**Product:** floor-standing four-axis palletizing arm with a vacuum gripper for wood panels

**Who needs it, and why**
- Panel and furniture plants stack sawn panels by hand beside the line. The work is heavy, and it sets the line's pace.
- Some buyers will fit their own gripper for sacks or crates.

**Targets**
- Load at the tool plate: 160 kg, gripper included
- Reach: 3.1 m from the turning axis at its widest; no dead sector in the full circle
- Stacks: from a 150 mm pallet deck to 2.2 m
- Speed: 100°/s for turning, lifting and reaching; 250°/s for turning the tool
- Repeatability: ±0.5 mm
- Panels: up to 24 kg; the smallest is 1,100 × 250 mm, and the gripper must not overhang it
- The load stays level at all times
- If mains or air fails, arm and panel stay up
- The arm's turn ends at a hard stop that catches full load at full speed; parts may be changed afterwards

**Fits and limits**
- Tool plate to ISO 9409-1-160-6-M10
- 400 V three-phase, air at 6 bar; the control cabinet is a separate product
- Wood dust, IP54, inside a fenced cell
- Complete machine under 2.2 t; a plant truck moves it, with forks 150 × 50 mm that spread to 1,100 mm outside
- Floor plate within 1,050 mm square

**Volume and cost**
- 200 a year
- Works cost under US$30,000 without the cabinet

**Maker**
- An industrial machinery firm with machining, fabrication, paint and assembly shops. It buys from foundries, forges, moulders, extruders, and sheet-metal, gear, spring, cable and electronics suppliers.

**Design reasoning**

**What the arm has to hold**

The load stays level, so I need only four driven motions: turn, lift, reach and tool turn. The hard case is lifting. I count the gripper once more on top of the 160 kg, to be safe. Load, gripper, wrist, forearm, links and half the lower arm then act like about 650 kg hung at the elbow.

I choose a 1,250 mm lower arm and a 1,350 mm forearm. The shoulder stands 250 mm ahead of the turning axis, and the tool axis 300 mm ahead of the wrist. With the arms held to 163° apart, the straight line from shoulder to wrist is 2,571 mm, and the reach is 250 + 2,571 + 300 = 3,121 mm.

A shoulder 720 mm above the foot lifts the suction cups to only 1.84 m, which misses the 2.2 m stack. So the robot stands on a 1,170 mm pedestal, and the cups then rise to 3.0 m.

**Keeping motors off the elbow**

The obvious layout puts a motor and reducer at the elbow. That is 86 kg, and with the lower arm 65° forward it adds 86 × 9.81 × 1.25 × sin 65° = 0.96 kN m at the shoulder. I show below that only 0.35 is spare, and the push rod that this layout saves does not make up the difference. So both arm motors sit on the shoulder axis, facing each other. One turns the lower arm. The other turns a 590 mm crank, whose push rod moves a 590 mm tail on the forearm.

A fifth motor could level the wrist, but it costs money and weighs at the worst place. Two passive links with a plate at the elbow do it instead. They limit the backward swing: at 44° back, the lower loop is 12° from dead centre, and I stop there.

**Balancing the lift**

Both arm drives use a 5.5 kW servo of 35 N m and a 159:1 cycloidal reducer: 35 × 159 × 0.8 = 4.45 kN m rated, under the reducer's 4.9. At 65° forward the lift needs 650 × 9.81 × 1.25 × sin 65° = 7.2 kN m, so the drive needs help.

A counterweight on a half-metre tail of the lower arm would need about 700 kg to give 3.1 kN m there, and would take the machine past 2.2 t. I use a spring balancer between the elbow and a pin 240 mm above the shoulder. Two nested springs give 49 N/mm, from 5.7 kN upright to about 20 kN at 100° forward. At 65° they pull 13.5 kN on a 233 mm lever, which is 3.1 kN m. The drive holds the other 4.1.

The reach drive carries load, gripper and wrist, 270 kg, at the wrist pin: 270 × 9.81 × 1.35 = 3.6 kN m, plus roughly 0.4 for the forearm itself. That also fits within 4.45.

**Turning, and stopping the turn**

The waist uses the same servo through a hollow reducer, at 146:1 overall and 3.1 kN m rated, 7.8 at peak. I estimate the stretched, loaded arm at 3,650 kg m², so peak torque gives 2.1 rad/s², about one second to top speed. The tool axis has a 2 kW servo at 66:1. Its rated 490 N m turns a 160 kg load one metre square, 27 kg m², at 18 rad/s².

A fixed stop pin would cost about 21° of the circle. My pin slides 14° either way in a curved track, so the stop meets at 183°. At 120°/s the arm carries ½ × 3,650 × 2.09² = 8 kJ. A steel tube at each end of the track folds 65 mm under 125 kN to take it, and is then replaced. Polyurethane buffers catch the lower arm and limit the angle between the arms.

**Iron, steel and the cost aim**

At 200 a year, patterns for sand castings pay back, while welded arms would need many plates, a jig and stress relief for each one. Turret, arms, crank, push rod, links and wrist housing are ductile iron; base and motor adapters are plain cast iron. Casting asks for 1.5° draft, cores that rest on real openings, and stock on every seat.

The lower arm is a box with 12 mm walls. At its slimmest, near 490 mm from the shoulder, it is 189 × 220 mm, and the 12.25 kN m peak torque, taken in full there, bends it to about 23 MPa. Stiffness and casting set the wall, not strength.

The pedestal is flat plates and 100 mm square tube, which need no pattern. Pivot pins and shafts are turned from 42CrMo4. Three identical large servos and two identical reducers also serve the cost aim.

The free pivots run on taper roller bearings in pairs, preloaded by shims or lock nuts, because slack there would go straight into repeatability. The crank's end of the lower arm has a cylindrical roller bearing, which floats between the two reducers.

**Holding the panel**

A sheet-metal beam 992 mm long carries twelve 75 mm bellows cups in two rows. Turning at 100°/s pulls a panel outward with 1.745² × 3.1 = 9.4 m/s² at full reach. With a friction of 0.5 and a factor of two, a 24 kg panel then needs 2 × 24 × (9.81 + 9.4 / 0.5) = 1,373 N. Twelve 50 mm cups give only 12 × 66 = 792 N, which is 42% too little, and 21 of them would need more hoses and a larger manifold. The 75 mm cups pull 12 × 125 = 1,500 N from the same twelve stems. They enclose more board that can leak, so the ejector has a 2 mm nozzle; whether it keeps the vacuum on porous panels is to be tested. Each cup has a valve that shuts if it misses the panel, and the ejector has a non-return valve.

**Cables and air**

All leads enter through one plate at the back of the base. A loose turn of 1,400 mm in the base takes up the waist's twist, and the harness rises through the hollow reducer. Its lid has a 75 mm hole that passes the motor plugs. In the arms, clips behind hand holes hold the bundle. The large servos draw 21 A on 4 mm² cores. At the wrist, hose and sensor cable pass a fixed nylon liner, so they rub on nothing that turns.

**Building and servicing it**

The pedestal is welded, and its top is faced afterwards. The waist is built as a unit and set on it. Lower arm and crank go in together, then the shoulder drives, forearm, push rod, wrist and links. The balancer is closed under a press and hung with the arm upright, while two jack screws hold its pull off the pins. The gripper and then the harness come last. Each reducer has a grease nipple and a drain. The connector plate draws off on slack cable, so the encoder battery can be changed.

**Check against the brief**

- Load 160 kg: met; 4.1 of 4.45 kN m at the worst angle, or 3.8 with the gripper's 30 kg counted once.
- Reach: met, 3,121 mm at shoulder height. It falls to about 2.95 m at the top of the stack and 2.78 m at the pallet deck.
- Stack heights and full circle: met; the cups go from the deck up to 3.0 m, and the stop meets past 180°, at 183°.
- Speed: met by the arm, at 120, 110, 110 and 290°/s. At 100°/s and full reach the cups hold 1,500 / 2 / (9.81 + 9.4 / 0.5) = 26 kg, so it is met with a 24 kg panel too. Panels over 18 kg need gentler acceleration. The ejector's hold on porous panels is to be tested.
- Repeatability: to be tested; I expect ±0.4 mm.
- Panels: size met; the 24 kg stays open until porous board has passed the vacuum test. The gripper is 992 mm long, and 190 mm wide at its mounting disc.
- Level load: met by the links.
- Power or air failure: brakes hold 72 × 159 = 11.4 kN m against 4.1, and the valve keeps the vacuum; how long it lasts is to be tested. A drive fault that drops a brake at speed is another case: it pulls at 14 m/s², or √(14² + 9.4²) = 16.9 m/s² with the turn's outward pull, and the cups then hold 1,500 / (9.81 + 16.9 / 0.5) = 34.4 kg, but only at a friction of 0.5. A dusty panel may still slip off, and the fence must catch it; whether the buyer's can is still to be asked.
- Hard stop: sized by hand for the arm's 8 kJ alone; to be tested. A drive that still pushes with 7.8 kN m adds about 1.8 kJ over the 65 mm, so the tube must first be sized again.
- 400 V and 6 bar: met. The tool plate has the standard's pilot, dowel and six M10 on 160 mm, but is 190 mm across instead of 200, so the flange must be widened. IP54: to be tested.
- Mass: met. My first estimate was 1,750 kg; by the volumes of its parts the machine comes to about 1,990.
- Forks: met; they stand 1,022 mm over the outside.
- Floor plate: met, 940 mm.
- Cost: not costed; the parts must be priced against the US$30,000 before release. Castings, shared drives and passive levelling serve it.

Three weak spots stay open. The forearm's own limits, 21° above level and 115° below, are held only by the controller, and iron meets just beyond them, so buffers must be added there. At the lower limit, wrist and forearm clear by about 2 mm, which casting tolerance can use up; the relief in the wrist's wall must go deeper. A full-speed crash into the forward stop may yield two corners of the turret slightly, so it must be inspected afterwards, and those corners need more iron.

design.py (build123d, millimetres) builds the pieces and their assembly, and ends with product, the parts list, where each made piece names the folder of its shop programs. Its other words: bodies: what moves as one, the first standing still; joins: how the copies of a body hold; joints: a tree, each at 0 in the pose drawn; holds_by: the pair that keeps a setting, or hand, or load; stops: copies that meet at the end of a range; loops: pins that close a linkage; couples: gears, screws, belts and cables; followers: pushed along until they touch; springs: their two ends; order: each copy with the way it comes from, and how far; show: about six seconds of the product at work; stands: false if it is held, hung or bolted down; mounted: what a wall, door or bench holds; pushed: stays until it is moved on; yearly: how many are made in a year; spec: the ratings, loads, sizes and flows of such a product; drives: what moves each axis; tools: tool points with their payload; unit: two parts of one bought reducer or screw; harnesses: wires and cables with their ends, holds and runs, cut to length; tolerances: datums, sizes and fits that matter, by piece. Part 1 of 5:

FILE: design.py
"""Four-axis palletizer, 160 kg and 3.1 m, on its pedestal, with a suction beam for wood panels."""

import math
from functools import cache
from typing import NamedTuple

from build123d import *


# ---------------------------------------------------------------- axes and links
FOOT_Z = 1170  # the pedestal's height
SHOULDER_X, SHOULDER_Z = 250, 720  # axis 2, from axis 1 and the foot
LOWER_ARM_L, FOREARM_L, CRANK_L = 1250, 1350, 590
REAR_LEVER, REAR_LEVER_ANGLE = 460, 146  # lower levelling loop
FRONT_LEVER, FRONT_LEVER_ANGLE = 475, 35  # upper levelling loop
TOOL_X, TOOL_DROP = 300, 166  # axis 4 and the flange's face, from the wrist pin
ANCHOR_H = 240  # the balancer's pin, above axis 2
BASE_TURN, LOWER_ARM_ANGLE, FOREARM_ANGLE, BEAM_TURN = 18, 38, -51, 17
PAYLOAD = 160  # kg
DRAFT = 1.5
LEAD_IN = 1  # chamfer at the mouth of each seat
TIGHT, SLIDING = 0.02, 0.02  # a bearing's fixed ring (m6, P7), and the ring that slides to set it (g6, G7)
PRESSED, PILOT_PLAY = 0.08, 0.1  # a pin in its casting; a reducer's pilot in its bore
SHIM = 1  # the pack that is made up to set a pair of taper bearings
PITCH = {3: 0.5, 4: 0.7, 5: 0.8, 6: 1, 8: 1.25, 10: 1.5, 12: 1.75, 16: 2, 20: 2.5, 24: 3}
TAP_DRILL = {3: 2.5, 4: 3.3, 5: 4.2, 6: 5, 8: 6.8, 9.73: 8.8, 10: 8.5, 12: 10.2, 16: 14, 20: 17.5, 24: 21}
CARBIDE_TIP, HSS_TIP = 140, 118  # point angles of the drills
G18 = 9.73  # pipe thread G1/8, ISO 228
PITCH[G18] = 0.907


def polar(r, angle):
    return r * math.cos(math.radians(angle)), r * math.sin(math.radians(angle))


# Each link is drawn in the plane of the arm: x along it, y across it, z along its pivots toward the levelling links.
REAR_PIN, FRONT_PIN = polar(REAR_LEVER, REAR_LEVER_ANGLE), polar(FRONT_LEVER, FRONT_LEVER_ANGLE)
FLIP = Rot(180, 0, 0)
UP, DOWN = Rot(-90, 0, 0), Rot(90, 0, 0)  # turn z to a link's +y and -y
AHEAD, BACK = Rot(0, 90, 0), Rot(0, -90, 0)  # turn z to +x and -x
SIDES = (Location(), FLIP)
BASE = Pos(0, 0, FOOT_Z) * Rot(0, 0, BASE_TURN)
SHOULDER = Pos(SHOULDER_X, 0, FOOT_Z + SHOULDER_Z) * Rot(90, 0, 0)
ELBOW = SHOULDER * Pos(*polar(LOWER_ARM_L, LOWER_ARM_ANGLE))
WRIST = ELBOW * Pos(*polar(FOREARM_L, FOREARM_ANGLE))
LOWER_ARM = SHOULDER * Rot(0, 0, LOWER_ARM_ANGLE)
FOREARM = ELBOW * Rot(0, 0, FOREARM_ANGLE)
CRANK = SHOULDER * Rot(0, 0, FOREARM_ANGLE + 180)
TOOL = WRIST * Pos(TOOL_X, -TOOL_DROP) * UP * Rot(0, 0, BEAM_TURN)


# ---------------------------------------------------------------- features
class Hole(NamedTuple):
    """A drilled hole; at is its mouth, with z pointing out. sink: a counterbore's diameter and depth."""
    at: Location
    d: float
    depth: float
    kind: str = "drill"
    through: bool = True
    sink: tuple = ()
    tip: float = CARBIDE_TIP

    @property
    def drilled(self):
        """Depth of the drill's full diameter."""
        return self.depth + (0 if self.through else {"drill": 0, "ream": 2, "tap": 3 * PITCH.get(self.d, 0)}[self.kind])


class Seat(NamedTuple):
    """A machined face of that diameter (0: a square pad), z pointing out, with the (diameter, depth) steps of its bore. leads: the steps that have a lead-in."""
    at: Location
    face: float
    steps: tuple = ()
    leads: tuple = (0,)


def circle_of(at, pcd, count, first=0.0):
    return [at * Pos(*polar(pcd / 2, first + 360 * k / count)) for k in range(count)]


def drilled(places, d, depth, through=True, sink=()):
    return [Hole(at, d, depth, "drill", through, sink, HSS_TIP) for at in places]


def tapped(places, d, depth, through=False):
    return [Hole(at, d, depth, "tap", through) for at in places]


def reamed(places, d, depth, through=True):
    return [Hole(at, d, depth, "ream", through, tip=HSS_TIP) for at in places]


def grease_way(at, depth, through=True):
    """The thread for a nipple or breather, and the passage behind it."""
    return [*drilled([at], TAP_DRILL[G18], depth, through), *tapped([at], G18, 8)]


def clamping_holes(places, depth):
    """Small holes by which a casting is screwed to the mill's fixture plate"""
    return drilled(places, 6.6, depth)


def turned(profile):
    """A solid of revolution about z from (diameter, z) corners."""
    return Solid.revolve(Face(Wire.make_polygon([(d / 2, 0, z) for d, z in profile])), 360, Axis.Z)


def ring(outer, inner, z0, z1, edge=0.0):
    if not edge:
        return turned([(inner, z0), (outer, z0), (outer, z1), (inner, z1)])
    return turned([(inner, z0), (outer - 2 * edge, z0), (outer, z0 + edge), (outer, z1 - edge), (outer - 2 * edge, z1), (inner, z1)])


def drill(holes):
    """Cuts the holes into the part that is being built."""
    cutters = []
    for hole in holes:
        core = TAP_DRILL[hole.d] if hole.kind == "tap" else hole.d
        mouth = [(hole.sink[0], 1), (hole.sink[0], -hole.sink[1]), (hole.d, -hole.sink[1])] if hole.sink else [(hole.d, 1)]
        if hole.through:
            end = [(hole.d, -hole.depth - 1), (0, -hole.depth - 1)]
        else:
            end = [*([(hole.d, -hole.depth), (core, -hole.depth)] if core < hole.d else []), (core, -hole.drilled), (0, -hole.drilled - core / 2 / math.tan(math.radians(hole.tip / 2)))]
        cutters.append(hole.at * turned([(0, 1), *mouth, *end]))
    add(cutters, mode=Mode.SUBTRACT)


def bore(seats):
    """Bores the seats into the part that is being built, with their lead-ins."""
    for seat in seats:
        if seat.steps:
            profile, top = [(0, 1)], 0
            for k, (d, depth) in enumerate(seat.steps):
                above = 0 if k else 1
                profile += [(d + 2 * (LEAD_IN + above), above - top), (d, -top - LEAD_IN)] if k in seat.leads else [(d, -top)]
                profile.append((d, -depth))
                top = depth
            add(seat.at * turned([*profile, (0, -top)]), mode=Mode.SUBTRACT)


def outline(corners):
    """A closed wire through corners (x, y, radius)."""
    points, ends = [Vector(x, y) for x, y, _ in corners], []
    for k, (point, (_, _, r)) in enumerate(zip(points, corners)):
        back, on = (points[k - 1] - point).normalized(), (points[(k + 1) % len(points)] - point).normalized()
        half = math.acos(back.dot(on)) / 2
        leg = r / math.tan(half)
        ends.append((point + back * leg, point + (back + on).normalized() * (r / math.sin(half) - r), point + on * leg) if r else (point,))
    edges = []
    for k, arc in enumerate(ends):
        edges += [Edge.make_three_point_arc(*arc)] if len(arc) > 1 else []
        edges.append(Edge.make_line(arc[-1], ends[(k + 1) % len(ends)][0]))
    return Wire(edges)


def prism(corners, z0, z1, plane=Plane.XY):
    return plane * Solid.extrude(Pos(0, 0, z0) * Face(outline(corners)), (0, 0, z1 - z0))


def slab(corners, z0, z1, edge=0.0, slope=DRAFT):
    """The outline at z0, drawn to z1 with draft, and its far edge rounded. Taken from a part, it is a cast pocket."""
    solid = prism(corners, z0, z1)
    walls = [face for face in solid.faces() if abs(face.normal_at().Z) < 0.5]
    solid = solid.draft(walls, Plane((0, 0, z0), z_dir=(0, 0, z1 - z0)), slope)
    return solid.fillet(edge, solid.faces().sort_by(Axis.Z)[-1 if z1 > z0 else 0].edges()) if edge else solid


def boss(x, y, r, z0, z1, stock=0.0):
    """A drafted round boss from z0, of radius r at z1; stock lengthens it for machining."""
    high, slope = abs(z1 - z0), math.tan(math.radians(DRAFT))
    return Solid.make_cone(r + high * slope, r - stock * slope, high + stock, Plane((x, y, z0), x_dir=(0, 1, 0), z_dir=(0, 0, z1 - z0)))


def stations(rows, count):
    """Rows at even steps along a smooth curve through the given ones."""
    steps = [math.hypot(b[0] - a[0], max(abs(v - u) for u, v in zip(a[1:], b[1:]))) for a, b in zip(rows, rows[1:])]
    rates = [[(v - u) / h for u, v in zip(a, b)] for a, b, h in zip(rows, rows[1:], steps)]
    slopes = [rates[0], *([(p * k + q * h) / (h + k) for p, q in zip(a, b)] for a, b, h, k in zip(rates, rates[1:], steps, steps[1:])), rates[-1]]
    for i in range(count):
        s, k = i * sum(steps) / (count - 1), 0
        while k < len(steps) - 1 and s > steps[k]:
            s, k = s - steps[k], k + 1
        t, h = s / steps[k], steps[k]
        yield [(1 + 2 * t) * (1 - t) ** 2 * a + t * (1 - t) ** 2 * h * p + t * t * (3 - 2 * t) * b + t * t * (t - 1) * h * q
               for a, b, p, q in zip(rows[k], rows[k + 1], slopes[k], slopes[k + 1])]


def beam(rows, section, count):
    """A smooth solid along x; section turns the rest of a row into (y, z, radius) corners."""
    return Solid.make_loft([Plane.YZ.offset(x) * outline(section(*sizes)) for x, *sizes in stations(rows, count)])


def box_section(y0, y1, half, r):
    return [(y0, -half, r), (y1, -half, r), (y1, half, r), (y0, half, r)]


def mirrored(corners):
    """Corners on one side of the first axis, and back along the other."""
    return [*corners, *[(a, -b, r) for a, b, r in reversed(corners) if b]]


def oblong(w, h, r, x=0.0, y=0.0):
    return [(x + a * w / 2, y + b * h / 2, r) for a, b in ((-1, -1), (1, -1), (1, 1), (-1, 1))]


def slot(length, width):
    """The corners of an oblong hole along x."""
    return oblong(length, width, width / 2 - 2)


def rim(part, chosen):
    """The edges round the chosen faces."""
    edges = [edge for face in part.faces().filter_by(chosen) for edge in face.edges()]
    return [edge for edge in edges if edges.count(edge) == 1]


def blend(part, radius):
    """Rounds the seam that the last feature made with the rest."""
    fillet(part.edges(Select.NEW), radius)


# ---------------------------------------------------------------- pivots and drives
# Taper roller bearings to ISO 355: bore, outside, width, width of the outer ring, roller diameter, rollers
B32008, B30210, B30214, B32918 = (40, 68, 19, 14.5, 6.6, 20), (50, 90, 21.75, 17, 9.4, 18), (70, 125, 26.25, 21, 12.9, 18), (90, 125, 23, 18, 8, 28)
NU214 = (70, 125, 24, 15, 17)  # cylindrical roller bearing: bore, outside, width, roller diameter, rollers
B6824, B6811 = (120, 150, 16), (55, 72, 9)  # thin ball bearings, which carry the wheel ends of the centre gears: bore, outside, width
# Link eye, from its sealed face
EYE_D, EYE_L, EYE_GAP, EYE_SHOULDER, EYE_SPACER = 102, 77, 4, 16, 8
REAR_BAR, FRONT_BAR = 44, 56  # where a link's bar leaves its eyes
EYE_STEPS = ((B32008[1] - TIGHT, EYE_L - EYE_SHOULDER), (65, EYE_L))
LINK_CAP_D, LINK_CAP_T, LINK_CAP_SCREWS = 100, 10, (85, 4, 30)
HOST_T, LINK_PIN_SUNK, LINK_PIN_SCREWS = 50, 6, (76, 8, 10)  # the boss that carries a link pin
STUD_REACH, STUD_FLANGE, STUD_SCREWS = 39, 16, (80, 6, 0)
SPIGOT_D = 50  # of link pins and studs
HOST_STEPS = ((98, LINK_PIN_SUNK), (SPIGOT_D, HOST_T))
# Push rod forks, from the rod's middle
ROD_EYE, FORK_GAP, FORK_HALF, FORK_R, ROD_BEARING_Z, ROD_PIN_D = 36, 40, 78, 58, 71, 42
SEAL_SHOULDER, PIN_GROOVE = 2, (1, 14)  # what a lip seal stops on; depth and width of the groove for a pin's set screw
ROD_CAP_D, ROD_CAP_T, ROD_CAP_SCREWS = 112, 10, (92, 8, 22.5)
# Elbow, from the arm's middle
LUG_IN, LUG_OUT, EAR_IN, EAR_OUT, EAR_RECESS = 55, 107, 112, 162, 18
END_CAP = (110, 10)  # closes the inner side of an arm bearing
LUG_R, LUG_STEPS = 88, ((B30214[1] - TIGHT, 41), (END_CAP[0], LUG_OUT - LUG_IN))
FAR_EAR_OUT = 216  # the ear that carries the balancer is ribbed
SHAFT_D, SHAFT_FLANGE, SHAFT_SCREWS = 90, 150, (126, 8, 22.5)
# Hubs of the elbow plate and the balancer, from their sealed faces
HUB_L, HUB_SHOULDER, HUB_SPACER, HUB_CAP_T = 64, 16, 4, 8
HUB_STEPS = ((B32918[1] - TIGHT, HUB_L - HUB_SHOULDER), (120, HUB_L))
HUB_CAP_D, HUB_CAP_SCREWS, RETAINER_SCREWS = 182, (158, 12, 15), (66, 8, 0)
PLATE_HUB_Z, PLATE_MID = 166, 205
# Wrist pins, from the arm's middle
TIP_IN, TIP_OUT, WALL_IN, WALL_OUT = 28, 70, 74, 114
WRIST_CAP_D, WRIST_CAP_T, WRIST_CAP_SCREWS = 160, 10, (144, 4, 0)
# Shoulder reducers, from the cheek's outer face
NEAR_FACE, FAR_FACE, NEAR_INSIDE, FAR_INSIDE = 195, -280, 127, -205
RV_D, RV_SPIGOT, RV_OUTPUT, RV_FLANGE, RV_REACH, RV_BACK, RV_PILOT = 325, 284, 245, 28, 89, 15, 262
RV_SCREWS, RV_DOWEL, RV_OUTPUT_GROOVE = (304, 16, 11.25), Pos(100, 0), -85
RV_OUTPUT_SCREWS = ((200, 4, 17), (140, 2, 25))  # circle, screws in a group, degrees apart: 18 M16 slip at 26 kN m, the reducer's limit is 24.5
RV_GREASE_WAYS = (140, 3, 240)  # grease goes in at the output, along the crankshafts through the cycloid stage, and out at the motor's adapter
ADAPTER_T, ADAPTER_L, ADAPTER_HUB = 20, 50, 280
CHEEKS = (Pos(0, 0, NEAR_FACE), Pos(0, 0, FAR_FACE) * Rot(0, 180, 0))
# Waist reducer, from the base's top face
BASE_H, WAIST_L, WAIST_SPIGOT, WAIST_OUTPUT = 275, 88, 353, 280
WAIST_CASE_SCREWS, WAIST_OUTPUT_SCREWS, SLEEVE_SCREWS = (410, 12, 10), (220, 9, 0), (130, 4, 45)
WAIST_MODULE, WAIST_TEETH, WAIST_PINION_TEETH, WAIST_RATIO, WAIST_MOTOR_ANGLE = 2.5, 119, 29, 35.61, 115
SHOULDER_RATIO = 159
# Wrist reducer, from the housing's underside
WRIST_PAD, WRIST_RV_D, WRIST_SPIGOT, WRIST_OUTPUT, WRIST_CASE_L, FLANGE_T = 82, 210, 160, 144, 53, 20
WRIST_CASE_SCREWS, WRIST_OUTPUT_SCREWS = (188, 6, 15), (124, 6, 0)
WRIST_MODULE, WRIST_TEETH, WRIST_PINION_TEETH, WRIST_RATIO, WRIST_MOTOR_ANGLE = 1.5, 91, 45, 32.54, 102
FLANGE_D, FLANGE_PILOT, TOOL_SCREWS = 190, 100, (160, 6, 30)  # pilot, screws and dowel of ISO 9409-1-160-6-M10
# Stop of axis 1: a dog under the turret pushes a buffered pin to either end of its track, where it meets a steel crush tube at 183 degrees.
# Full load, reach and speed bring 8 kJ: the tube folds 65 mm under 125 kN (160 at first), the axis stands by 197 degrees, and the tube is changed. The pin yields at 280 kN
STOP_R, STOP_SWING, STOP_PIN_D, STOP_SLEEVE = 278, 14, 40, (50, 30)
DOG_NOSE, DOG_FLANGE, DOG_SPIGOT, DOG_SCREWS = (54, 53), (100, 25), (50, 14), (76, 6, 0)
CRUSH_D, CRUSH_WALL, CRUSH_L, CRUSH_R, CRUSH_ANGLE = 30, 4, 105, 275, 33
CRUSH_TUBES = [Rot(0, 0, side * CRUSH_ANGLE) * Pos(CRUSH_R, 0, CRUSH_D / 2) * Rot(0, 0, 90 * side) * BACK for side in (1, -1)]  # their middles: x up, z toward the pin
CRUSH_SCREW = Pos(CRUSH_D / 2, 0, 8 - CRUSH_L / 2) * AHEAD
TRACK_AT, TRACK_W, TRACK_T, TRACK_END, TRACK_FLATS = Pos(0, 0, BASE_H) * Rot(0, 0, 180), 108, 30, 42, 620
TRACK_DOWELS = [Rot(0, 0, side * CRUSH_ANGLE) * Pos(270, side * 74) for side in (1, -1)]
TRACK_SCREWS = [*[Pos(*polar(STOP_R + rail, angle)) for rail in (-41, 41) for angle in (-20, -7, 7, 20)], *[at * Pos(-45, 0) for at in TRACK_DOWELS]]  # the dog passes between their heads
# Stops of axis 3: two buffers at each end, which meet with 25.5 and 164 degrees between the arms and take its 1.5 kJ at half their height
BUFFER_H, FOLD_STOP = 42, 25.5
# Forward stop of axis 2: a block on the lower arm meets the turret's ledge at 101 degrees, and takes 2.5 kJ in 19 mm
BUFFER_BLOCK, FORWARD_STOP = (60, 115), 101
BLOCK_AT, BLOCK_PLATE, BLOCK_SCREWS = Pos(175, -155, -30) * Rot(0, 0, -12) * DOWN, 4, [Pos(0, y) for y in (-35, 35)]
# Zero: axes 1 and 4 are set to their index lines; axes 2 and 3 take a 10 mm pin through a cheek, with the lower arm at 60 degrees and the forearm level
ZERO_PIN, ZERO_ARM_ANGLE, ZERO_NEAR, ZERO_FAR = 10, 60, Pos(165, 118), Pos(-190, -75)
WAIST_INDEX, WRIST_INDEX = Rot(0, 0, -90), Rot(0, 0, -63)


class Servo(NamedTuple):
    square: float
    spigot: float
    pcd: float
    screw: int
    flange: float
    body: float
    cap: float
    cap_d: float
    shaft: float
    shaft_l: float
    shoulder: float
    key: float
    end_screw: int


BIG = Servo(180, 114.3, 200, 12, 22, 315, 52, 84, 35, 58, 22, 10, 12)
SMALL = Servo(130, 110, 145, 8, 14, 172, 36, 70, 22, 45, 14, 6, 8)
MOTOR_RECESS = 2.4  # squeezes a 3 mm cord by a fifth


def motor_screws(at, servo):
    return circle_of(at, servo.pcd, 4, 45)


def motor_steps(servo):
    """The recess of a servo's O-ring, and the bore for its spigot."""
    return (math.ceil(servo.spigot) + 8, MOTOR_RECESS), (servo.spigot, 7)


def gear_steps(bearing, at, seal, top):
    """The bores over a centre gear: its bearing from the height at, then the sleeve's lip seal, each against a shoulder."""
    shoulder = at + bearing[2]
    return (bearing[1] + SLIDING, shoulder), (bearing[1] - 5, shoulder + 1), (seal[1], shoulder + 2 + seal[2]), (seal[0] + 4, top)


def output_screws(at):
    """Three groups of through-bolts, between the reducer's crankshafts."""
    return [place for pcd, count, apart in RV_OUTPUT_SCREWS for k in range(count) for place in circle_of(at, pcd, 3, 60 + apart * (k - (count - 1) / 2))]


def output_dowel_hole(at):
    """The dowel is fast in the reducer and slides into the hub: it only clocks what the pilot centres and the screws drive."""
    return Hole(at * RV_DOWEL, 12 + PILOT_PLAY, 16, "ream", False)


def output_nipple(r, z):
    return Rot(0, 0, RV_GREASE_WAYS[2]) * Pos(r, 0, z) * AHEAD


def output_grease_way(nipple, face):
    """From a nipple on a hub's rim to the reducer's output, which lies at the height face."""
    x, y, z = nipple.position
    mouth = circle_of(Pos(0, 0, face), *RV_GREASE_WAYS)[0] * SIDES[face < z]
    return [*grease_way(nipple, round(math.hypot(x, y)) - RV_GREASE_WAYS[0] / 2 + 6, False), *drilled([mouth], 8, abs(face - z) - 2, False)]


def eye_seats(at):
    return [Seat(at * Pos(0, 0, EYE_L), EYE_D + 2, EYE_STEPS[:1]), Seat(at * FLIP, EYE_D + 2, ((EYE_STEPS[1][0], EYE_SHOULDER),))]


def eye_holes(at):
    return tapped(circle_of(at * Pos(0, 0, EYE_L), *LINK_CAP_SCREWS), 6, 15)


def eye_body(at, stock):
    lean, bar = math.tan(math.radians(DRAFT)), abs(at.position.Z)
    return [at * boss(0, 0, EYE_D / 2 + 1 - abs(z - bar) * lean, bar, z, stock) for z in (0, EYE_L)]


def host_seats(at):
    """The boss that carries the link pin whose eye is at at."""
    return [Seat(at * Pos(0, 0, -EYE_GAP - HOST_T) * FLIP, 126, HOST_STEPS[:1]), Seat(at * Pos(0, 0, -EYE_GAP), 126, ((SPIGOT_D, HOST_T - LINK_PIN_SUNK),))]


def link_pin_screws(at, above=0.0):
    return [place * FLIP for place in circle_of(at * Pos(0, 0, LINK_PIN_SUNK - EYE_GAP - HOST_T - above), *LINK_PIN_SCREWS)]


# ---------------------------------------------------------------- base
FOOT_HALF, FOOT_T, BASE_WALL, DECK_Z, DECK_UNDER = 356, 35, 16, 266, 236
BODY_FLAT, BODY_CORNER, BODY_SLOPE = 344, 140, 8.5  # the eight-sided body, at the foot's underside
BOX_END, BOX_HALF, BOX_H, BOX_SLOPE = 535, 135, 326, 10  # the connector box
PAD_AT = Pos(-BOX_END, 0, 0) * Rot(0, BOX_SLOPE, 0) * Pos(-2, 0, 180) * Rot(90, -90, 0)  # for the connector plate: x across, y up, z out
PLATE_W, PLATE_H, PLATE_T, GASKET_T, PAD_WINDOW = 220, 250, 6, 2, oblong(168, 200, 15)
PLATE_SCREWS = [Pos(x, y) for x in (-98, 98) for y in (-113, 0, 113)]
FOOT_SCREWS = [Rot(0, 0, 90 * k) * Pos(326, y) for k in range(4) for y in (-206, 206)]
FOOT_DOWELS = [Rot(0, 0, turn) * Pos(332, 245) for turn in (0, 180)]
INDEX_AT, INDEX_SCREWS = WAIST_INDEX * Pos(228, 0, DECK_Z), [Pos(23, y) for y in (-5.5, 5.5)]
FOOT_PAD = [(349, 182, 8), (349, 349, 40), (182, 349, 8), (182, 314, 15), (314, 182, 15)]
POCKET_X = 280
POCKETS = [Rot(0, 0, turn) * Pos(x, 0, FOOT_T) for turn in (0, 180) for x in (-POCKET_X, POCKET_X)]
POCKET_SCREWS = [Pos(x, y) for x in (-26, 26) for y in (-282, -322)]
BASE_POST, BASE_EARTH = Pos(-200, 0, DECK_UNDER) * FLIP, Pos(-250, -55, DECK_UNDER) * FLIP
TRACK_PAD = mirrored([(335, 95, 20), (190, 240, 10), (100, 186, 0)])
SLEEVE_WAY = 106  # lets the waist sleeve's O-ring by
BASE_SEATS = [Seat(Pos(0, 0, BASE_H), 440, ((WAIST_OUTPUT + PILOT_PLAY, 5),)), Seat(Pos(0, 0, DECK_UNDER) * FLIP, 270, ((SLEEVE_WAY, BASE_H - 5 - DECK_UNDER),)), Seat(BASE_POST, 36), Seat(BASE_EARTH, 36)]
BASE_HOLES = [
    *drilled(circle_of(Pos(0, 0, BASE_H - 5), *WAIST_OUTPUT_SCREWS), 17.5, BASE_H - 5 - DECK_UNDER),
    *tapped(circle_of(Pos(0, 0, DECK_UNDER) * FLIP, *SLEEVE_SCREWS), 6, 14),
    *tapped([BASE_POST], 8, 14),
    *tapped([BASE_EARTH], 6, 10),
    *drilled([at * FLIP for at in FOOT_SCREWS], 22, FOOT_T),
    *reamed([at * FLIP for at in FOOT_DOWELS], 16.05, FOOT_T),
    *tapped([TRACK_AT * at for at in TRACK_SCREWS], 12, 24),
    *reamed([TRACK_AT * at for at in TRACK_DOWELS], 19.96, 20, False),
    *tapped([TRACK_AT * at * CRUSH_SCREW * Pos(0, 0, -CRUSH_D) for at in CRUSH_TUBES], 5, 12),
    *tapped([INDEX_AT * at for at in INDEX_SCREWS], 5, 10),
    *tapped([at * Pos(0, 0, -FOOT_T) * screw * FLIP for at in POCKETS for screw in POCKET_SCREWS], 12, FOOT_T, True),
]
BASE_PAD_HOLES = tapped([PAD_AT * at for at in PLATE_SCREWS], 6, 11)


def octagon(flat, corner, r):
    return mirrored([(flat, corner, r), (corner, flat, r), (-corner, flat, r), (-flat, corner, r)])


def connector_box(inset):
    """The box at the base's back, or with an inset the room in it."""
    lean = math.tan(math.radians(BOX_SLOPE))
    side = [(inset - BOX_END + inset * lean, inset, 0), (-200, inset, 0), (-200, 250 - inset, 0), (-333 - inset, 250 - inset, 0), (-353 - inset, BOX_H - inset, 0), (inset - BOX_END + (BOX_H - inset) * lean, BOX_H - inset, 0)]
    end = [(inset - BOX_HALF, 0, 0), (BOX_HALF - inset, 0, 0), (BOX_HALF - 9 - inset, BOX_H, 0), (inset + 9 - BOX_HALF, BOX_H, 0)]
    box = (prism(side, -200, 200, Plane.XZ) & prism(end, -600, 0, Plane.YZ)).solid()
    return box.fillet(10, [edge for edge in box.edges() if edge.center().Z > 1 and edge.center().X < -337 - inset])


@cache
def base_casting(stock=0.0):
    with BuildPart() as base:
        add(slab(octagon(BODY_FLAT, BODY_CORNER, 65), 0, DECK_Z, 16, BODY_SLOPE))
        add(slab(oblong(2 * FOOT_HALF, 2 * FOOT_HALF, 45), 0, FOOT_T - 3, 3))
        blend(base, 8)
        add(connector_box(0))
        for k in range(4):  # pads for the foot screws and fork pockets
            add(Rot(0, 0, 90 * k) * slab(FOOT_PAD, FOOT_T - 5, FOOT_T + stock))
        for side in (1, -1):  # ribs from the body down the box
            rib = prism([(-520, 0, 0), (-200, 0, 0), (-200, 250, 0), (-245, 250, 0), (-512, 70, 10)], -170, 170, Plane.XZ)
            add(rib & prism([(side * 124, 0, 0), (side * 156, 0, 0), (side * 148, 260, 0), (side * 124, 260, 0)], -600, 0, Plane.YZ))
        add(boss(0, 0, 218, DECK_Z - 5, BASE_H, stock))
        blend(base, 5)
        add(TRACK_AT * slab(oblong(50, 230, 10, 325), DECK_UNDER - BASE_H, DECK_Z + 5 - BASE_H))
        add(TRACK_AT * slab(TRACK_PAD, DECK_UNDER - BASE_H, stock))
        add(PAD_AT * slab(oblong(PLATE_W + 8, PLATE_H + 8, 12), -6, 0, slope=15))
        add(slab(octagon(BODY_FLAT - BASE_WALL, BODY_CORNER - 7, 55), 0, DECK_UNDER + 4, 12, BODY_SLOPE), mode=Mode.SUBTRACT)
        add(connector_box(18), mode=Mode.SUBTRACT)
        add(PAD_AT * prism(PAD_WINDOW, -30, 20), mode=Mode.SUBTRACT)
        add([boss(0, 0, 130, DECK_UNDER + 8, DECK_UNDER, stock), *[at * boss(0, 0, 16, -8, 0, stock) for at in (BASE_POST, BASE_EARTH)]])
        if stock:
            extrude(base.faces().sort_by(Axis.Z)[0], stock)
    return base.part


def make_base():
    with BuildPart() as base:
        add(base_casting())
        bore(BASE_SEATS)
        drill([*BASE_HOLES, *BASE_PAD_HOLES])
    return base.part


# ---------------------------------------------------------------- turret, drawn about axis 2
WAIST = Pos(-SHOULDER_X, BASE_H + WAIST_L - SHOULDER_Z) * UP  # axis 1, on the turret's underside
WAIST_DECK, WAIST_PAD, WAIST_ROOM, WAIST_ROOM_D, WAIST_BEARING, WAIST_SEAL = 73, 102, 58, 315, 40, (100, 120, 10)
WAIST_GEAR_STEPS = gear_steps(B6824, WAIST_BEARING, WAIST_SEAL, WAIST_DECK)
WAIST_MOTOR = WAIST * Pos(*polar(WAIST_MODULE * (WAIST_TEETH + WAIST_PINION_TEETH) / 2, WAIST_MOTOR_ANGLE), WAIST_PAD)
FLOOR_TOP, NEAR_WEB, FAR_WEB, LIP_TOP, ANCHOR_FACE = -308, 149, -255, -206, -258
LEDGE = Rot(0, 0, 90 - FORWARD_STOP) * Pos(0, 0, -BLOCK_AT.position.Z) * BLOCK_AT * Pos(0, 0, BUFFER_H) * UP  # its top slopes, so that the blow runs down the front wall
KEEL = [(-470, -172, 10), (-498, -172, 12), (-498, -341, 20), (88, -341, 35)]
NEAR_CHEEK = [*KEEL, (212, -45, 300), (229, 138, 25), (150, 172, 60), (-15, 200, 300), (-385, 322, 50), (-440, 235, 45), (-362, 140, 120), (-338, -65, 150), (-360, -150, 100), (-372, FLOOR_TOP, 12), (-464, FLOOR_TOP, 12)]
FAR_CHEEK = [*KEEL, (212, -45, 200), (190, 115, 150), (66, 205, 60), (52, 300, 52), (-52, 300, 52), (-66, 205, 60), (-205, 90, 170), (-215, -260, 20), (-300, -260, 10), (-300, FLOOR_TOP, 12), (-464, FLOOR_TOP, 12)]
NEAR_POCKETS = [
    [(-60, 185, 16), (-385, 290, 16), (-400, 240, 16), (-338, 146, 100), (-320, 15, 16), (-60, 15, 16)],
    [(-60, -8, 16), (-316, -8, 16), (-312, -66, 100), (-326, -128, 16), (-60, -60, 16)],
    [(-334, -156, 16), (-346, FLOOR_TOP, 16), (-108, FLOOR_TOP, 16), (-5, -72, 16)],
    [(-84, FLOOR_TOP, 16), (66, FLOOR_TOP, 16), (130, -160, 16), (70, -90, 16), (12, -90, 16)],
    [(186, 10, 12), (203, 122, 14), (105, 160, 12)],
]
# The far cheek is solid, and a haunch ties its heel to the waist's boss: its (y, z, radius) corners, and from where to where it reaches
HAUNCH, HAUNCH_X = [(FLOOR_TOP, -130, 0), (-286, -130, 0), (-250, FAR_INSIDE, 70), (-180, FAR_INSIDE, 0), (-180, FAR_INSIDE - 10, 0), (FLOOR_TOP, FAR_INSIDE - 10, 0)], (-206, -166)
CABLE_HOLES = ((-205, -238, NEAR_INSIDE - 5, NEAR_WEB + 5), (-120, -238, FAR_WEB - 5, FAR_INSIDE + 5))
STUDS = (Pos(*REAR_PIN, NEAR_FACE), Pos(0, ANCHOR_H, ANCHOR_FACE) * FLIP)
BRACKET_SCREWS = circle_of(Location(), 156, 4, 45)
WAIST_NIPPLE, DOG_AT = WAIST * Pos(*polar(125, -35), WAIST_DECK), WAIST * Pos(STOP_R, 0) * FLIP
# Back stop of axis 2: a block on a shelf of the near cheek, beside the crank's way, meets the lower arm 45 degrees back, 11 short of the rear link's dead centre
BACK_STOP, BACK_BLOCK, BACK_BLOCK_H = Pos(-263, 162, 95) * Rot(0, 0, 27) * AHEAD, (40, 160), 60
BACK_BLOCK_SCREWS = [Pos(0, y) for y in (-50, 50)]
SHELF_ROOT = BACK_STOP.position.Z - NEAR_INSIDE
BACK_SHELF = [(20, 0, 0), (SHELF_ROOT, 0, 11), (SHELF_ROOT, 15, 0), (SHELF_ROOT - 5, 15, 0), (SHELF_ROOT - 5, -55, 0), (SHELF_ROOT, -55, 0), (20, -26, 6)]
TURRET_SEATS = [
    Seat(WAIST * FLIP, 460, ((WAIST_SPIGOT + PILOT_PLAY, 20), (WAIST_ROOM_D, WAIST_BEARING), *WAIST_GEAR_STEPS), (0, 2, 4)),
    Seat(WAIST_MOTOR, 0, (*motor_steps(BIG), (84, 85))),
    Seat(CHEEKS[0], 370, ((RV_D + 1, RV_FLANGE), (RV_SPIGOT + PILOT_PLAY, NEAR_FACE - NEAR_INSIDE))),
    Seat(CHEEKS[1], 370, ((RV_D + 1, RV_FLANGE), (RV_SPIGOT + PILOT_PLAY, FAR_INSIDE - FAR_FACE))),
    Seat(DOG_AT, 118, ((DOG_SPIGOT[0], DOG_SPIGOT[1] + 1),)),
    *[Seat(at, face, ((SPIGOT_D, 26),)) for at, face in zip(STUDS, (130, 112))],
]
TURRET_HOLES = [
    *tapped([at * FLIP for at in circle_of(WAIST, *WAIST_CASE_SCREWS)], 12, 21),
    *tapped(motor_screws(WAIST_MOTOR, BIG), 12, 21),
    *tapped([at for cheek in CHEEKS for at in circle_of(cheek * Pos(0, 0, -RV_FLANGE), *RV_SCREWS)], 12, 25),
    *tapped([at for stud in STUDS for at in circle_of(stud, *STUD_SCREWS)], 10, 22),
    *tapped([WAIST * Pos(0, 0, WAIST_DECK) * at for at in BRACKET_SCREWS], 6, 8.5),
    *tapped([WAIST_NIPPLE], G18, WAIST_DECK - WAIST_ROOM, True),
    *tapped(circle_of(DOG_AT, *DOG_SCREWS), 12, 26),
    *tapped([BACK_STOP * at for at in BACK_BLOCK_SCREWS], 8, 14),
    *tapped([Pos(205, -42, 157) * Rot(0, 0, -14) * Pos(0, 18 * k - 27) * AHEAD for k in range(4)], 4, 9),  # for the user's cable clips
    *reamed([ZERO_NEAR * CHEEKS[0]], ZERO_PIN, NEAR_FACE - NEAR_INSIDE),
    *reamed([ZERO_FAR * Pos(0, 0, ANCHOR_FACE) * FLIP], ZERO_PIN, FAR_INSIDE - ANCHOR_FACE),
]
TURRET_CLAMPS = clamping_holes([Pos(x, FLOOR_TOP + 1, z) * UP for x, z in ((30, 85), (30, -160), (-435, 210), (-436, -215))], 36)


@cache
def turret_casting(stock=0.0):
    with BuildPart() as turret:
        add(slab(NEAR_CHEEK, 0, 230))
        add(prism([(-400, 230, 0), (FLOOR_TOP + 22, 230, 60), (-205, NEAR_FACE - 3, 80), (400, NEAR_FACE - 3, 0), (400, 240, 0), (-400, 240, 0)], -445, 300, Plane.YZ), mode=Mode.SUBTRACT)
        fillet(rim(turret, lambda face: face.normal_at().Z > 0.5), 6)
        add(slab(FAR_CHEEK, 0, FAR_WEB, 6))
        add(prism([(LIP_TOP, NEAR_INSIDE, 30), (400, NEAR_INSIDE, 0), (400, FAR_INSIDE, 0), (LIP_TOP, FAR_INSIDE, 30)], -445, 300, Plane.YZ), mode=Mode.SUBTRACT)
        add(prism([(-445, FLOOR_TOP, 0), (52, FLOOR_TOP, 20), (131, -120, 0), (-445, -120, 0)], FAR_INSIDE, NEAR_INSIDE), mode=Mode.SUBTRACT)
        add(prism([(62, -284, 0), (105, -280, 0), (166, -249, 4), (166, LIP_TOP, 0), (78, LIP_TOP, 0)], -90, 30))  # the ledge, on two gussets
        for z in (-88, 14):
            add(prism([(85, -320, 0), (162, -248, 0), (115, -248, 0)], z, z + 14))
        add(LEDGE * prism([(0, NEAR_INSIDE, 30), (80, NEAR_INSIDE, 0), (80, FAR_INSIDE, 0), (0, FAR_INSIDE, 30)], -60, 80, Plane.YZ), mode=Mode.SUBTRACT)
        add(prism([(-295, 95, 20), (0, 95, 0), (0, -95, 0), (-295, -95, 20)], -520, -450, Plane.YZ), mode=Mode.SUBTRACT)  # the crank's way
        for pocket in NEAR_POCKETS:
            add(slab(pocket, 232, NEAR_WEB, 8), mode=Mode.SUBTRACT)
            blend(turret, 3)
        for x, y, z0, z1 in CABLE_HOLES:
            add(prism(oblong(72, 100, 34, x, y), z0, z1), mode=Mode.SUBTRACT)
            blend(turret, 6)
        add([boss(0, 0, 181, NEAR_INSIDE, NEAR_FACE, stock), boss(0, 0, 181, FAR_INSIDE, FAR_FACE, stock)])
        add([boss(*REAR_PIN, 62, NEAR_INSIDE, NEAR_FACE, stock), boss(0, ANCHOR_H, 54, FAR_INSIDE, ANCHOR_FACE, stock)])
        add([BACK_STOP * prism(BACK_SHELF, -BACK_BLOCK[1] / 2, BACK_BLOCK[1] / 2, Plane.XZ), prism(HAUNCH, *HAUNCH_X, Plane.YZ)])
        add(WAIST * turned([(0, -stock), (452, -stock), (452, 32), (372, 44), (345, WAIST_DECK - 1), (280, WAIST_DECK), (0, WAIST_DECK)]))
        add(WAIST_MOTOR * prism(oblong(180, 180, 20), -96, stock))
        add(DOG_AT * boss(0, 0, 55, -36, 0, stock))
        add(WAIST * prism([(-215, 0, 0), (-205, -175, 20), (-90, -192, 0), (-90, 0, 0)], 4, 28))  # pad under the floor
    return turret.part


def wheel_room():
    """The cored channel for the centre gear's rim, round the boss of its bearing."""
    return WAIST * turned([(184, WAIST_BEARING - 4), (WAIST_ROOM_D - 1, WAIST_BEARING - 4), (WAIST_ROOM_D - 3, WAIST_ROOM), (192, WAIST_ROOM)])


def make_turret():
    with BuildPart() as turret:
        add(turret_casting())
        add(wheel_room(), mode=Mode.SUBTRACT)
        bore(TURRET_SEATS)
        drill([*TURRET_HOLES, *TURRET_CLAMPS])
    return turret.part


ADAPTER_PORTS = circle_of(Pos(0, 0, 37), 226, 2, 90)  # vent and drain
ADAPTER_ROOM = [(0, -25), (RV_PILOT - 14, -25), (RV_PILOT - 8, 0), (RV_PILOT - 10, 20), (72, 20), (70, ADAPTER_L + 20), (0, ADAPTER_L + 20)]  # cored
ADAPTER_SEATS = [Seat(FLIP, RV_D + 10, ((RV_PILOT + PILOT_PLAY, RV_BACK + 0.5),)), Seat(Pos(0, 0, ADAPTER_L), 255, motor_steps(BIG))]
ADAPTER_HOLES = [
    *drilled(circle_of(Pos(0, 0, ADAPTER_T), *RV_SCREWS), 13, ADAPTER_T),
    *tapped(motor_screws(Pos(0, 0, ADAPTER_L), BIG), 12, 21),
    *tapped(ADAPTER_PORTS, G18, 17, True),
]


def adapter_casting(stock=0.0):
    with BuildPart() as adapter:
        add(boss(0, 0, RV_D / 2 + 2, 0, ADAPTER_T, stock))
        if stock:
            add(boss(0, 0, RV_D / 2 + 2.4, 0, -stock))
        add(turned([(0, 10), (ADAPTER_HUB + 2 * stock, 10), (ADAPTER_HUB + 1.5 * stock, 37), (0, 37)]))
        add(slab(mirrored([(91, 91, 20), (-91, 91, 20)]), 30, ADAPTER_L + stock))
    return adapter.part


def make_motor_adapter():
    with BuildPart() as adapter:
        add(adapter_casting())
        add(turned(ADAPTER_ROOM), mode=Mode.SUBTRACT)
        bore(ADAPTER_SEATS)
        drill(ADAPTER_HOLES)
    return adapter.part


# ---------------------------------------------------------------- lower arm
ARM_WALL, ARM_HUB_R, LEG_IN, LEG_OUT, CROTCH = 12, 150, 68, 122, 1050
# x, front, back, half width
LOWER_ARM_ROWS = [(0, -135, 110, 112), (90, -157, 78, 112), (190, -179, 40, 111), (350, -206, -8, 110), (490, -218, -29, 110), (620, -214, -22, 114), (755, -196, 12, 125),
                  (890, -165, 46, 138), (1030, -131, 70, 149), (1150, -107, 86, 156), (1250, -96, 96, 159), (1360, -96, 96, 159)]
# Hand holes in the arms' far sides, each over a cast lug for a cable clip
ARM_COVERS, ARM_HAND_HOLE = [Pos(350, -107, -120) * Rot(0, 0, -10) * FLIP, Pos(740, -93, -140) * Rot(0, 0, 12) * FLIP], (150, 90)
COVER_T, COVER_LAP, CLIP_LUG_Z, CLIP_LUG_T = 3, 18, 12, 12
CLIP_D, CLIP_LINING, CLIP_REACH = 19, 2.5, 21
BUFFER_AT = Pos(952, -166) * Rot(0, 0, 13) * DOWN
SCOOP, SCOOP_DEEP = [(150, 106, 0), (40, 92, 250), (-72, 42, 45)], 26  # the recess round the buffer
# On the arm's back, one buffer for the crank, and two for the forearm's tail on a saddle whose ribs reach both side walls
CRANK_BUFFER, SADDLE_AT = Pos(225, 41) * UP, Pos(888, 139) * Rot(0, 0, 8)
TAIL_BUFFERS = [SADDLE_AT * Pos(x, 0) * UP for x in (-36, 36)]
SADDLE, SADDLE_RIB = [(-104, -112, 0), (66, -98, 0), (66, -3, 3), (-66, -3, 3)], [(762, 4, 0), (822, 20, 0), (808, 80, 8), (778, 84, 8)]
# The walls are thick behind the buffer block, the crank's buffer and the saddle, and the block has room to bulge
BACKINGS = ([(138, -230, 0), (290, -230, 0), (290, -186, 0), (212, -116, 20), (138, -116, 8)], [(180, 80, 0), (180, 5, 0), (290, -6, 0), (290, 80, 0)], oblong(20, 90, 6, 925, 55))
BLOCK_RECESS = [(-55, 0, 6), (44, 0, 10), (66, -24, 0), (-62, -24, 0)]
BADGE, BADGE_H = [(855, 18, 3), (818, -59, 10), (602, -141, 3), (659, -37, 10)], 3
HUB_LAND, HUB_LAND_Z = [(60, 68, 20), (232, 10, 60), (292, -90, 120), (280, -174, 20), (60, -132, 20)], 115
OUTPUT_Z = NEAR_FACE - RV_REACH
EARS = [Pos(LOWER_ARM_L, 0) * side * Pos(0, 0, out) for side, out in zip(SIDES, (EAR_OUT, FAR_EAR_OUT))]
EAR_RIB, EAR_RIB_T = [(-410, -126, 0), (-240, 4 - FAR_EAR_OUT, 300), (0, 4 - FAR_EAR_OUT, 0), (0, -126, 0)], 38
LEG_NIPPLE = Rot(0, 0, 250) * Pos(ARM_HUB_R + 0.6, 0, -107) * AHEAD
ARM_NIPPLE = output_nipple(ARM_HUB_R + 1.1, (OUTPUT_Z + LEG_IN) / 2)


def cover_outline(hole, more=0):
    return slot(*[size + 2 * (COVER_LAP + more) for size in hole])


def cover_screws(hole):
    """Three round each end of a hand hole."""
    return [Rot(0, 0, turn) * Pos((hole[0] - hole[1]) / 2, 0) * Pos(*polar(hole[1] / 2 + 10, angle)) for turn in (0, 180) for angle in (-85, 0, 85)]


def clip_seat(cover):
    return cover * Pos(0, -CLIP_REACH / 2, cover.position.Z - CLIP_LUG_Z)


def clip_lug(cover):
    return clip_seat(cover) * prism(oblong(36, 130, 12, 0, -51), -CLIP_LUG_T, 0)


def cover_holes(covers, hole):
    return [*tapped([cover * at for cover in covers for at in cover_screws(hole)], 5, 10), *tapped([clip_seat(cover) for cover in covers], 6, CLIP_LUG_T, True)]


LOWER_ARM_SEATS = [
    Seat(Pos(0, 0, LEG_OUT), 304, ((RV_OUTPUT + PILOT_PLAY, LEG_OUT - OUTPUT_Z),)),
    Seat(Pos(0, 0, -LEG_OUT) * FLIP, 304, (LUG_STEPS[0], (LUG_STEPS[1][0], LEG_OUT - LEG_IN))),
    *[Seat(at, 190, ((SHAFT_FLANGE + 2, EAR_RECESS), (SHAFT_D, out - EAR_IN))) for at, out in zip(EARS, (EAR_OUT, FAR_EAR_OUT))],
]

LOWER_ARM_HOLES = [
    *tapped(output_screws(Pos(0, 0, OUTPUT_Z)), 16, OUTPUT_Z - LEG_IN, True),
    *tapped([at for ear in EARS for at in circle_of(ear * Pos(0, 0, -EAR_RECESS), *SHAFT_SCREWS)], 10, 20),
    *cover_holes(ARM_COVERS, ARM_HAND_HOLE),
    *grease_way(LEG_NIPPLE, 90),
    *output_grease_way(ARM_NIPPLE, OUTPUT_Z),
    *reamed([Rot(0, 0, -ZERO_ARM_ANGLE) * ZERO_NEAR * Pos(0, 0, HUB_LAND_Z)], ZERO_PIN, 12, False),
]
ARM_DOWEL_HOLE = output_dowel_hole(Pos(0, 0, OUTPUT_Z))
BUFFER_HOLES = [*tapped([BUFFER_AT, CRANK_BUFFER, *TAIL_BUFFERS], 10, 16), *tapped([BLOCK_AT * at for at in BLOCK_SCREWS], 8, 14)]
LIFTING_LUG = [(930, 46, 0), (1042, 64, 0), (1026, 120, 16), (930, 106, 16)]
LIFTING_HOLES = drilled([Pos(996, 91, 14)], 18, 28)


def crowned_section(y0, y1, half):
    """A box with round edges, whose front and back lean in from the parting."""
    lean = half * 0.04
    return mirrored([(y0 - lean / 2, 0, 200), (y0 + lean / 2, half, 14), (y1 - lean / 2, half, 14), (y1 + lean / 2, 0, 200)])


def buffer_boss(at):
    return at * turned([(0, -SCOOP_DEEP - 4), (74, -SCOOP_DEEP - 4), (58, 0), (0, 0)])


@cache
def lower_arm_skin(stock=0.0):
    with BuildPart() as arm:
        add(beam(LOWER_ARM_ROWS, crowned_section, 18))
        crown = [boss(LOWER_ARM_L, 0, 95, 0, z) for z in (170, -170)]
        add(Solid.make_box(150, 300, 336, Plane((LOWER_ARM_L + 8, -150, -168))).cut(*crown), mode=Mode.SUBTRACT)
        for side, out in ((1, EAR_OUT), (-1, FAR_EAR_OUT)):
            add([boss(0, 0, ARM_HUB_R, 0, side * LEG_OUT, stock), boss(LOWER_ARM_L, 0, LUG_R, side * 140, side * out, stock)])
        add([at * slab(cover_outline(ARM_HAND_HOLE, 1), -28, stock) for at in ARM_COVERS])
        blend(arm, 3)
        rib = slab(oblong(440, EAR_RIB_T, 4, -205), -120, -FAR_EAR_OUT) & prism(EAR_RIB, -EAR_RIB_T, EAR_RIB_T, Plane.XZ)
        add([Pos(LOWER_ARM_L, y) * Rot(0, 0, 8) * rib for y in (-60, 60)])
        add([buffer_boss(BUFFER_AT), buffer_boss(CRANK_BUFFER)])
        for side in (1, -1):
            add([SADDLE_AT * slab(SADDLE, 0, side * 29), slab(SADDLE_RIB, 0, side * 112)])
        add([at * boss(0, 0, 26, -8, 0) for at in TAIL_BUFFERS])
        add(slab(HUB_LAND, HUB_LAND_Z - 7, HUB_LAND_Z, slope=45))
        add(slab(BADGE, 108, 145) & beam([(x, -240, 120, half + BADGE_H, 0) for x, _, _, half in LOWER_ARM_ROWS], box_section, 18))
        add([slab(LIFTING_LUG, 0, z, 5) for z in (14, -14)])
    return arm.part


@cache
def lower_arm_hollow():
    """The room inside, the gaps of both forks, the cable ways between them and the buffer's recess."""
    rows = [(x, y0 + ARM_WALL, y1 - ARM_WALL, half - ARM_WALL, 14) for x, y0, y1, half in LOWER_ARM_ROWS[2:9]]
    with BuildPart() as hollow:
        add(beam(rows, box_section, 12))
        add([BUFFER_AT * prism(mirrored([(x - ARM_WALL, y + ARM_WALL / 2, r) for x, y, r in SCOOP]), -SCOOP_DEEP - ARM_WALL, 0), *[clip_lug(at) for at in ARM_COVERS]], mode=Mode.SUBTRACT)
        add(prism(mirrored([(170, LEG_IN, 25), (-200, LEG_IN, 0)]), -200, 240, Plane.XZ))
        add(prism(mirrored([(1400, EAR_IN, 0), (CROTCH, EAR_IN, 70)]), -150, 190, Plane.XZ))
        add([prism(backing, -LEG_OUT, LEG_OUT) for backing in BACKINGS], mode=Mode.SUBTRACT)
        add(BLOCK_AT * UP * prism(BLOCK_RECESS, -68, 72))
        add(prism(box_section(-118, 5, 42, 25), 160, 200, Plane.YZ))
        add(prism(box_section(-88, 40, 62, 30), 1020, 1090, Plane.YZ))
        add([at * slab(slot(*ARM_HAND_HOLE), -45, 20) for at in ARM_COVERS])
        add((BUFFER_AT * slab(mirrored(SCOOP), -2, -SCOOP_DEEP, 6)).cut(buffer_boss(BUFFER_AT)))
    return hollow.part


def make_lower_arm():
    with BuildPart() as arm:
        add(lower_arm_skin())
        add(lower_arm_hollow(), mode=Mode.SUBTRACT)
        bore(LOWER_ARM_SEATS)
        drill([*LOWER_ARM_HOLES, ARM_DOWEL_HOLE, *BUFFER_HOLES, *LIFTING_HOLES])
    return arm.part


# ---------------------------------------------------------------- forearm
TIP_R = 60
# x, underside, top, half width, chamfer
FOREARM_ROWS = [(-590, -45, 54, 72, 12), (-530, -8, 104, 72, 12), (-460, 46, 150, 72, 14), (-365, 93, 197, 74, 16), (-270, 114, 232, 78, 19), (-190, 98, 253, 83, 22), (-132, 46, 265, 86, 24),
                (-80, -28, 274, 89, 25), (0, -70, 286, 91, 27), (80, -32, 293, 91, 28), (130, 32, 295, 90, 28), (185, 82, 295, 88, 28), (265, 118, 291, 86, 27), (372, 136, 280, 83, 25),
                (500, 135, 262, 80, 23), (650, 122, 235, 77, 21), (820, 96, 201, 74, 19), (1005, 54, 156, 70, 18), (1200, -4, 106, 67, 17), (1350, -50, 56, 65, 16)]
# x, floor, roof, half width, radius
FOREARM_ROOM = [(-440, 76, 149, 58, 22), (-350, 116, 191, 63, 22), (-240, 134, 228, 69, 24), (-100, 134, 259, 77, 28), (50, 132, 279, 80, 30), (200, 136, 283, 77, 30), (372, 149, 269, 72, 28),
                (500, 148, 251, 69, 26), (650, 134, 224, 66, 24), (820, 108, 190, 63, 22), (1005, 66, 145, 59, 20), (1150, 23, 108, 57, 20), (1280, -16, 68, 55, 20)]
FOREARM_COVERS, FOREARM_HAND_HOLE = [Pos(400, 196, -90) * Rot(0, 0, -3) * FLIP, Pos(1030, 97, -77) * Rot(0, 0, -15) * FLIP], (130, 50)
FOREARM_PANEL, PANEL_SUNK = [(-20, 236, 12), (-20, 112, 12), (92, 98, 60), (132, 62, 8), (215, 128, 200), (400, 162, 700), (700, 142, 3), (700, 150, 3), (353, 232, 1200), (177, 254, 600)], 2
TIP_LAND = [(969, 88, 3), (969, 78, 3), (1200, 12, 600), (1330, -26, 3), (1330, 38, 3), (1270, 54, 200)]
STRIKER_AT = (Pos(LOWER_ARM_L, 0) * Rot(0, 0, FOLD_STOP - 180)).inverse() * BUFFER_AT * Pos(0, 0, BUFFER_H) * UP  # meets the buffer on the lower arm's front
STRIKER = [(-80, -106, 0), (70, -70, 0), (32, 0, 12), (-32, 0, 12)]
LUG_NIPPLES = [Pos(0, -LUG_R - 0.6, z) * DOWN for z in (90.5, -90.5)]
TIP_SET_SCREWS = [Pos(FOREARM_L, 0, side * (TIP_IN + TIP_OUT) / 2) * Rot(0, 0, -40) * AHEAD for side in (1, -1)]
LUGS = [side * Pos(0, 0, LUG_OUT) for side in SIDES]


def fork_seats(x):
    return [Seat(Pos(x, 0) * side * Pos(0, 0, FORK_HALF), 2 * FORK_R + 4, ((B32008[1] + SLIDING, FORK_HALF - FORK_GAP - SEAL_SHOULDER), (64, FORK_HALF - FORK_GAP))) for side in SIDES]


def fork_holes(x):
    return tapped([at for seat in fork_seats(x) for at in circle_of(seat.at, *ROD_CAP_SCREWS)], 6, 12)


FOREARM_SEATS = [
    *[Seat(at, 182, LUG_STEPS) for at in LUGS],
    *fork_seats(-CRANK_L),
    *[Seat(Pos(FOREARM_L, 0) * side * Pos(0, 0, TIP_OUT), 2 * TIP_R + 4, ((50, TIP_OUT - TIP_IN),)) for side in SIDES],
]
FOREARM_JIG_HOLES = [
    *cover_holes(FOREARM_COVERS, FOREARM_HAND_HOLE),
    *[hole for at in LUG_NIPPLES for hole in grease_way(at, 28)],
    *tapped([at * Pos(0, 0, TIP_R + 1) for at in TIP_SET_SCREWS], 12, 38, True),
]
FOREARM_CLAMPS = [*clamping_holes([Pos(FOREARM_L - 60, 42) * side * Pos(0, 0, 67) for side in SIDES], 40), *clamping_holes([Pos(x, y, 36) for x, y in ((-34, 293), (14, 299))], 72)]


def chamfered_section(y0, y1, half, chamfer):
    lean = half * 0.06
    return mirrored([(y0 - lean / 2, 0, 150), (y0 + lean / 2, half, 10), (y1 - chamfer * 1.2, half, 9), (y1 - lean / 2, half - chamfer, 9), (y1 + lean / 4, 0, 150)])


@cache
def forearm_skin(stock=0.0):
    with BuildPart() as arm:
        add(beam(FOREARM_ROWS, chamfered_section, 40))
        sunk, raised = [beam([(x, -100, 320, half + more, 0) for x, _, _, half, _ in FOREARM_ROWS], box_section, 40) for more in (-PANEL_SUNK, PANEL_SUNK)]
        add(slab(TIP_LAND, 60, 80) & raised)
        add([slab(FOREARM_PANEL, side * 95, side * 70).cut(sunk) for side in (1, -1)], mode=Mode.SUBTRACT)
        for side in (1, -1):
            add([boss(-CRANK_L, 0, FORK_R, 0, side * FORK_HALF, stock), boss(0, 0, LUG_R, 0, side * LUG_OUT, stock), boss(FOREARM_L, 0, TIP_R, 0, side * TIP_OUT, stock)])
            add(slab([(-70, 270, 0), (50, 285, 0), (27, 312, 14), (-48, 304, 14)], 0, side * 36, 5))  # pads for the user's equipment
            add(Pos(628, 236) * Rot(0, 0, -11) * slab(oblong(36, 20, 5), 0, side * 30, 3))
            add(STRIKER_AT * slab(STRIKER, 0, side * 34, 5))
        add([at * slab(cover_outline(FOREARM_HAND_HOLE, 1), -30, stock) for at in FOREARM_COVERS])
    return arm.part


@cache
def forearm_hollow():
    """The room inside, with the open belly at the elbow and the gap at the tip, which the harness passes."""
    with BuildPart() as hollow:
        add(prism(mirrored([(215, 68, 25), (-215, 64, 25)]), -190, 140, Plane.XZ))
        add([side * ring(160, 0, LUG_IN, 80) for side in SIDES], mode=Mode.SUBTRACT)
        add(beam(FOREARM_ROOM, box_section, 22))
        add(prism(mirrored([(1450, TIP_IN, 0), (1270, TIP_IN, 16)]), -110, 100, Plane.XZ))
        add([at * slab(slot(*FOREARM_HAND_HOLE), -40, 20) for at in FOREARM_COVERS])
        add([clip_lug(at) for at in FOREARM_COVERS], mode=Mode.SUBTRACT)
    return hollow.part


def tail_gap():
    return prism(mirrored([(-CRANK_L + 105, FORK_GAP, 20), (-CRANK_L - 100, FORK_GAP, 0)]), -160, 100, Plane.XZ)


def make_forearm():
    with BuildPart() as arm:
        add(forearm_skin())
        add([forearm_hollow(), tail_gap()], mode=Mode.SUBTRACT)
        bore(FOREARM_SEATS)
        drill([*fork_holes(-CRANK_L), *FOREARM_JIG_HOLES, *FOREARM_CLAMPS])
    return arm.part


# ---------------------------------------------------------------- crank and push rod
CRANK_FACE, CRANK_INSIDE, CRANK_HALF = -200, -136, 70
CRANK_OUTPUT_Z = FAR_FACE + RV_REACH
CRANK_ARM = [(161, 3, 8), (255, -26, 40), (345, 8, 150), (495, 8, 80), (570, -45, 20), (628, 25, 20), (505, 116, 120), (140, 78, 8), (159, 36, 120)]
CRANK_POCKET = [(226, 0, 12), (256, -5, 12), (338, 27, 150), (500, 36, 12), (503, 94, 12), (218, 65, 12)]
CRANK_BLOCK = oblong(50, 40, 4, 315, -6)
CRANK_SCOOP = [(420, 6, 0), (530, 24, 0), (530, -14, 0)]  # between the fork's ribs; clears the push rod
CRANK_NIPPLE = output_nipple(143.1, CRANK_OUTPUT_Z + 26)
# The bridge reaches round the lower arm's leg, from the hub, and flares into the arm: its section (radius, z), and the angles that it spans
CRANK_BRIDGE, BRIDGE_FROM, BRIDGE_TO = [(100, -160, 0), (228, -160, 0), (228, -78, 22), (246, -66, 0), (246, -10, 0), (162, -10, 0), (162, CRANK_INSIDE - 2, 22), (100, CRANK_INSIDE - 2, 0)], 2, 56
BRIDGE_TAPER = [(-20, -170, 0), (190, -170, 0), (190, -118, 0), (76, -14, 0), (76, 0, 0), (-20, 0, 0)]  # y, z
CRANK_WEB = [(50, -120, 20), (*polar(231, -5), 10), (*polar(267, 27), 205), (*polar(231, 59), 10), (-60, 115, 20)]
# The crank pin is shrunk in from the reducer's side (H7/u6), and the reducer's output traps its head
CRANK_PIN_D, CRANK_PIN_HEAD, CRANK_PIN_NECK, CRANK_PIN_END, SHRUNK = 92, 102, -CRANK_OUTPUT_Z - 6, -CRANK_OUTPUT_Z - 0.2, 0.12
CRANK_HUB_STEPS = ((RV_OUTPUT + PILOT_PLAY, CRANK_OUTPUT_Z - CRANK_FACE), (CRANK_PIN_HEAD + 5, -CRANK_PIN_NECK - CRANK_FACE), (CRANK_PIN_D, CRANK_INSIDE - CRANK_FACE))
CRANK_SEATS = [Seat(Pos(0, 0, CRANK_FACE) * FLIP, 290, CRANK_HUB_STEPS, (0, 2)), *fork_seats(CRANK_L)]
CRANK_DOWEL_HOLE = output_dowel_hole(Pos(0, 0, CRANK_OUTPUT_Z) * FLIP)
CRANK_HUB_HOLES = [
    *tapped(output_screws(Pos(0, 0, CRANK_OUTPUT_Z) * FLIP), 16, 30),
    *output_grease_way(CRANK_NIPPLE, CRANK_OUTPUT_Z),
    *reamed([Rot(0, 0, 180) * ZERO_FAR * Pos(0, 0, CRANK_FACE + 4) * FLIP], ZERO_PIN, 12, False),
]


def crank_gap():
    return prism(mirrored([(CRANK_L + 100, FORK_GAP, 0), (CRANK_L - 68, FORK_GAP, 12)]), -150, 100, Plane.XZ) + prism(CRANK_SCOOP, 1 - FORK_GAP, FORK_GAP - 1)
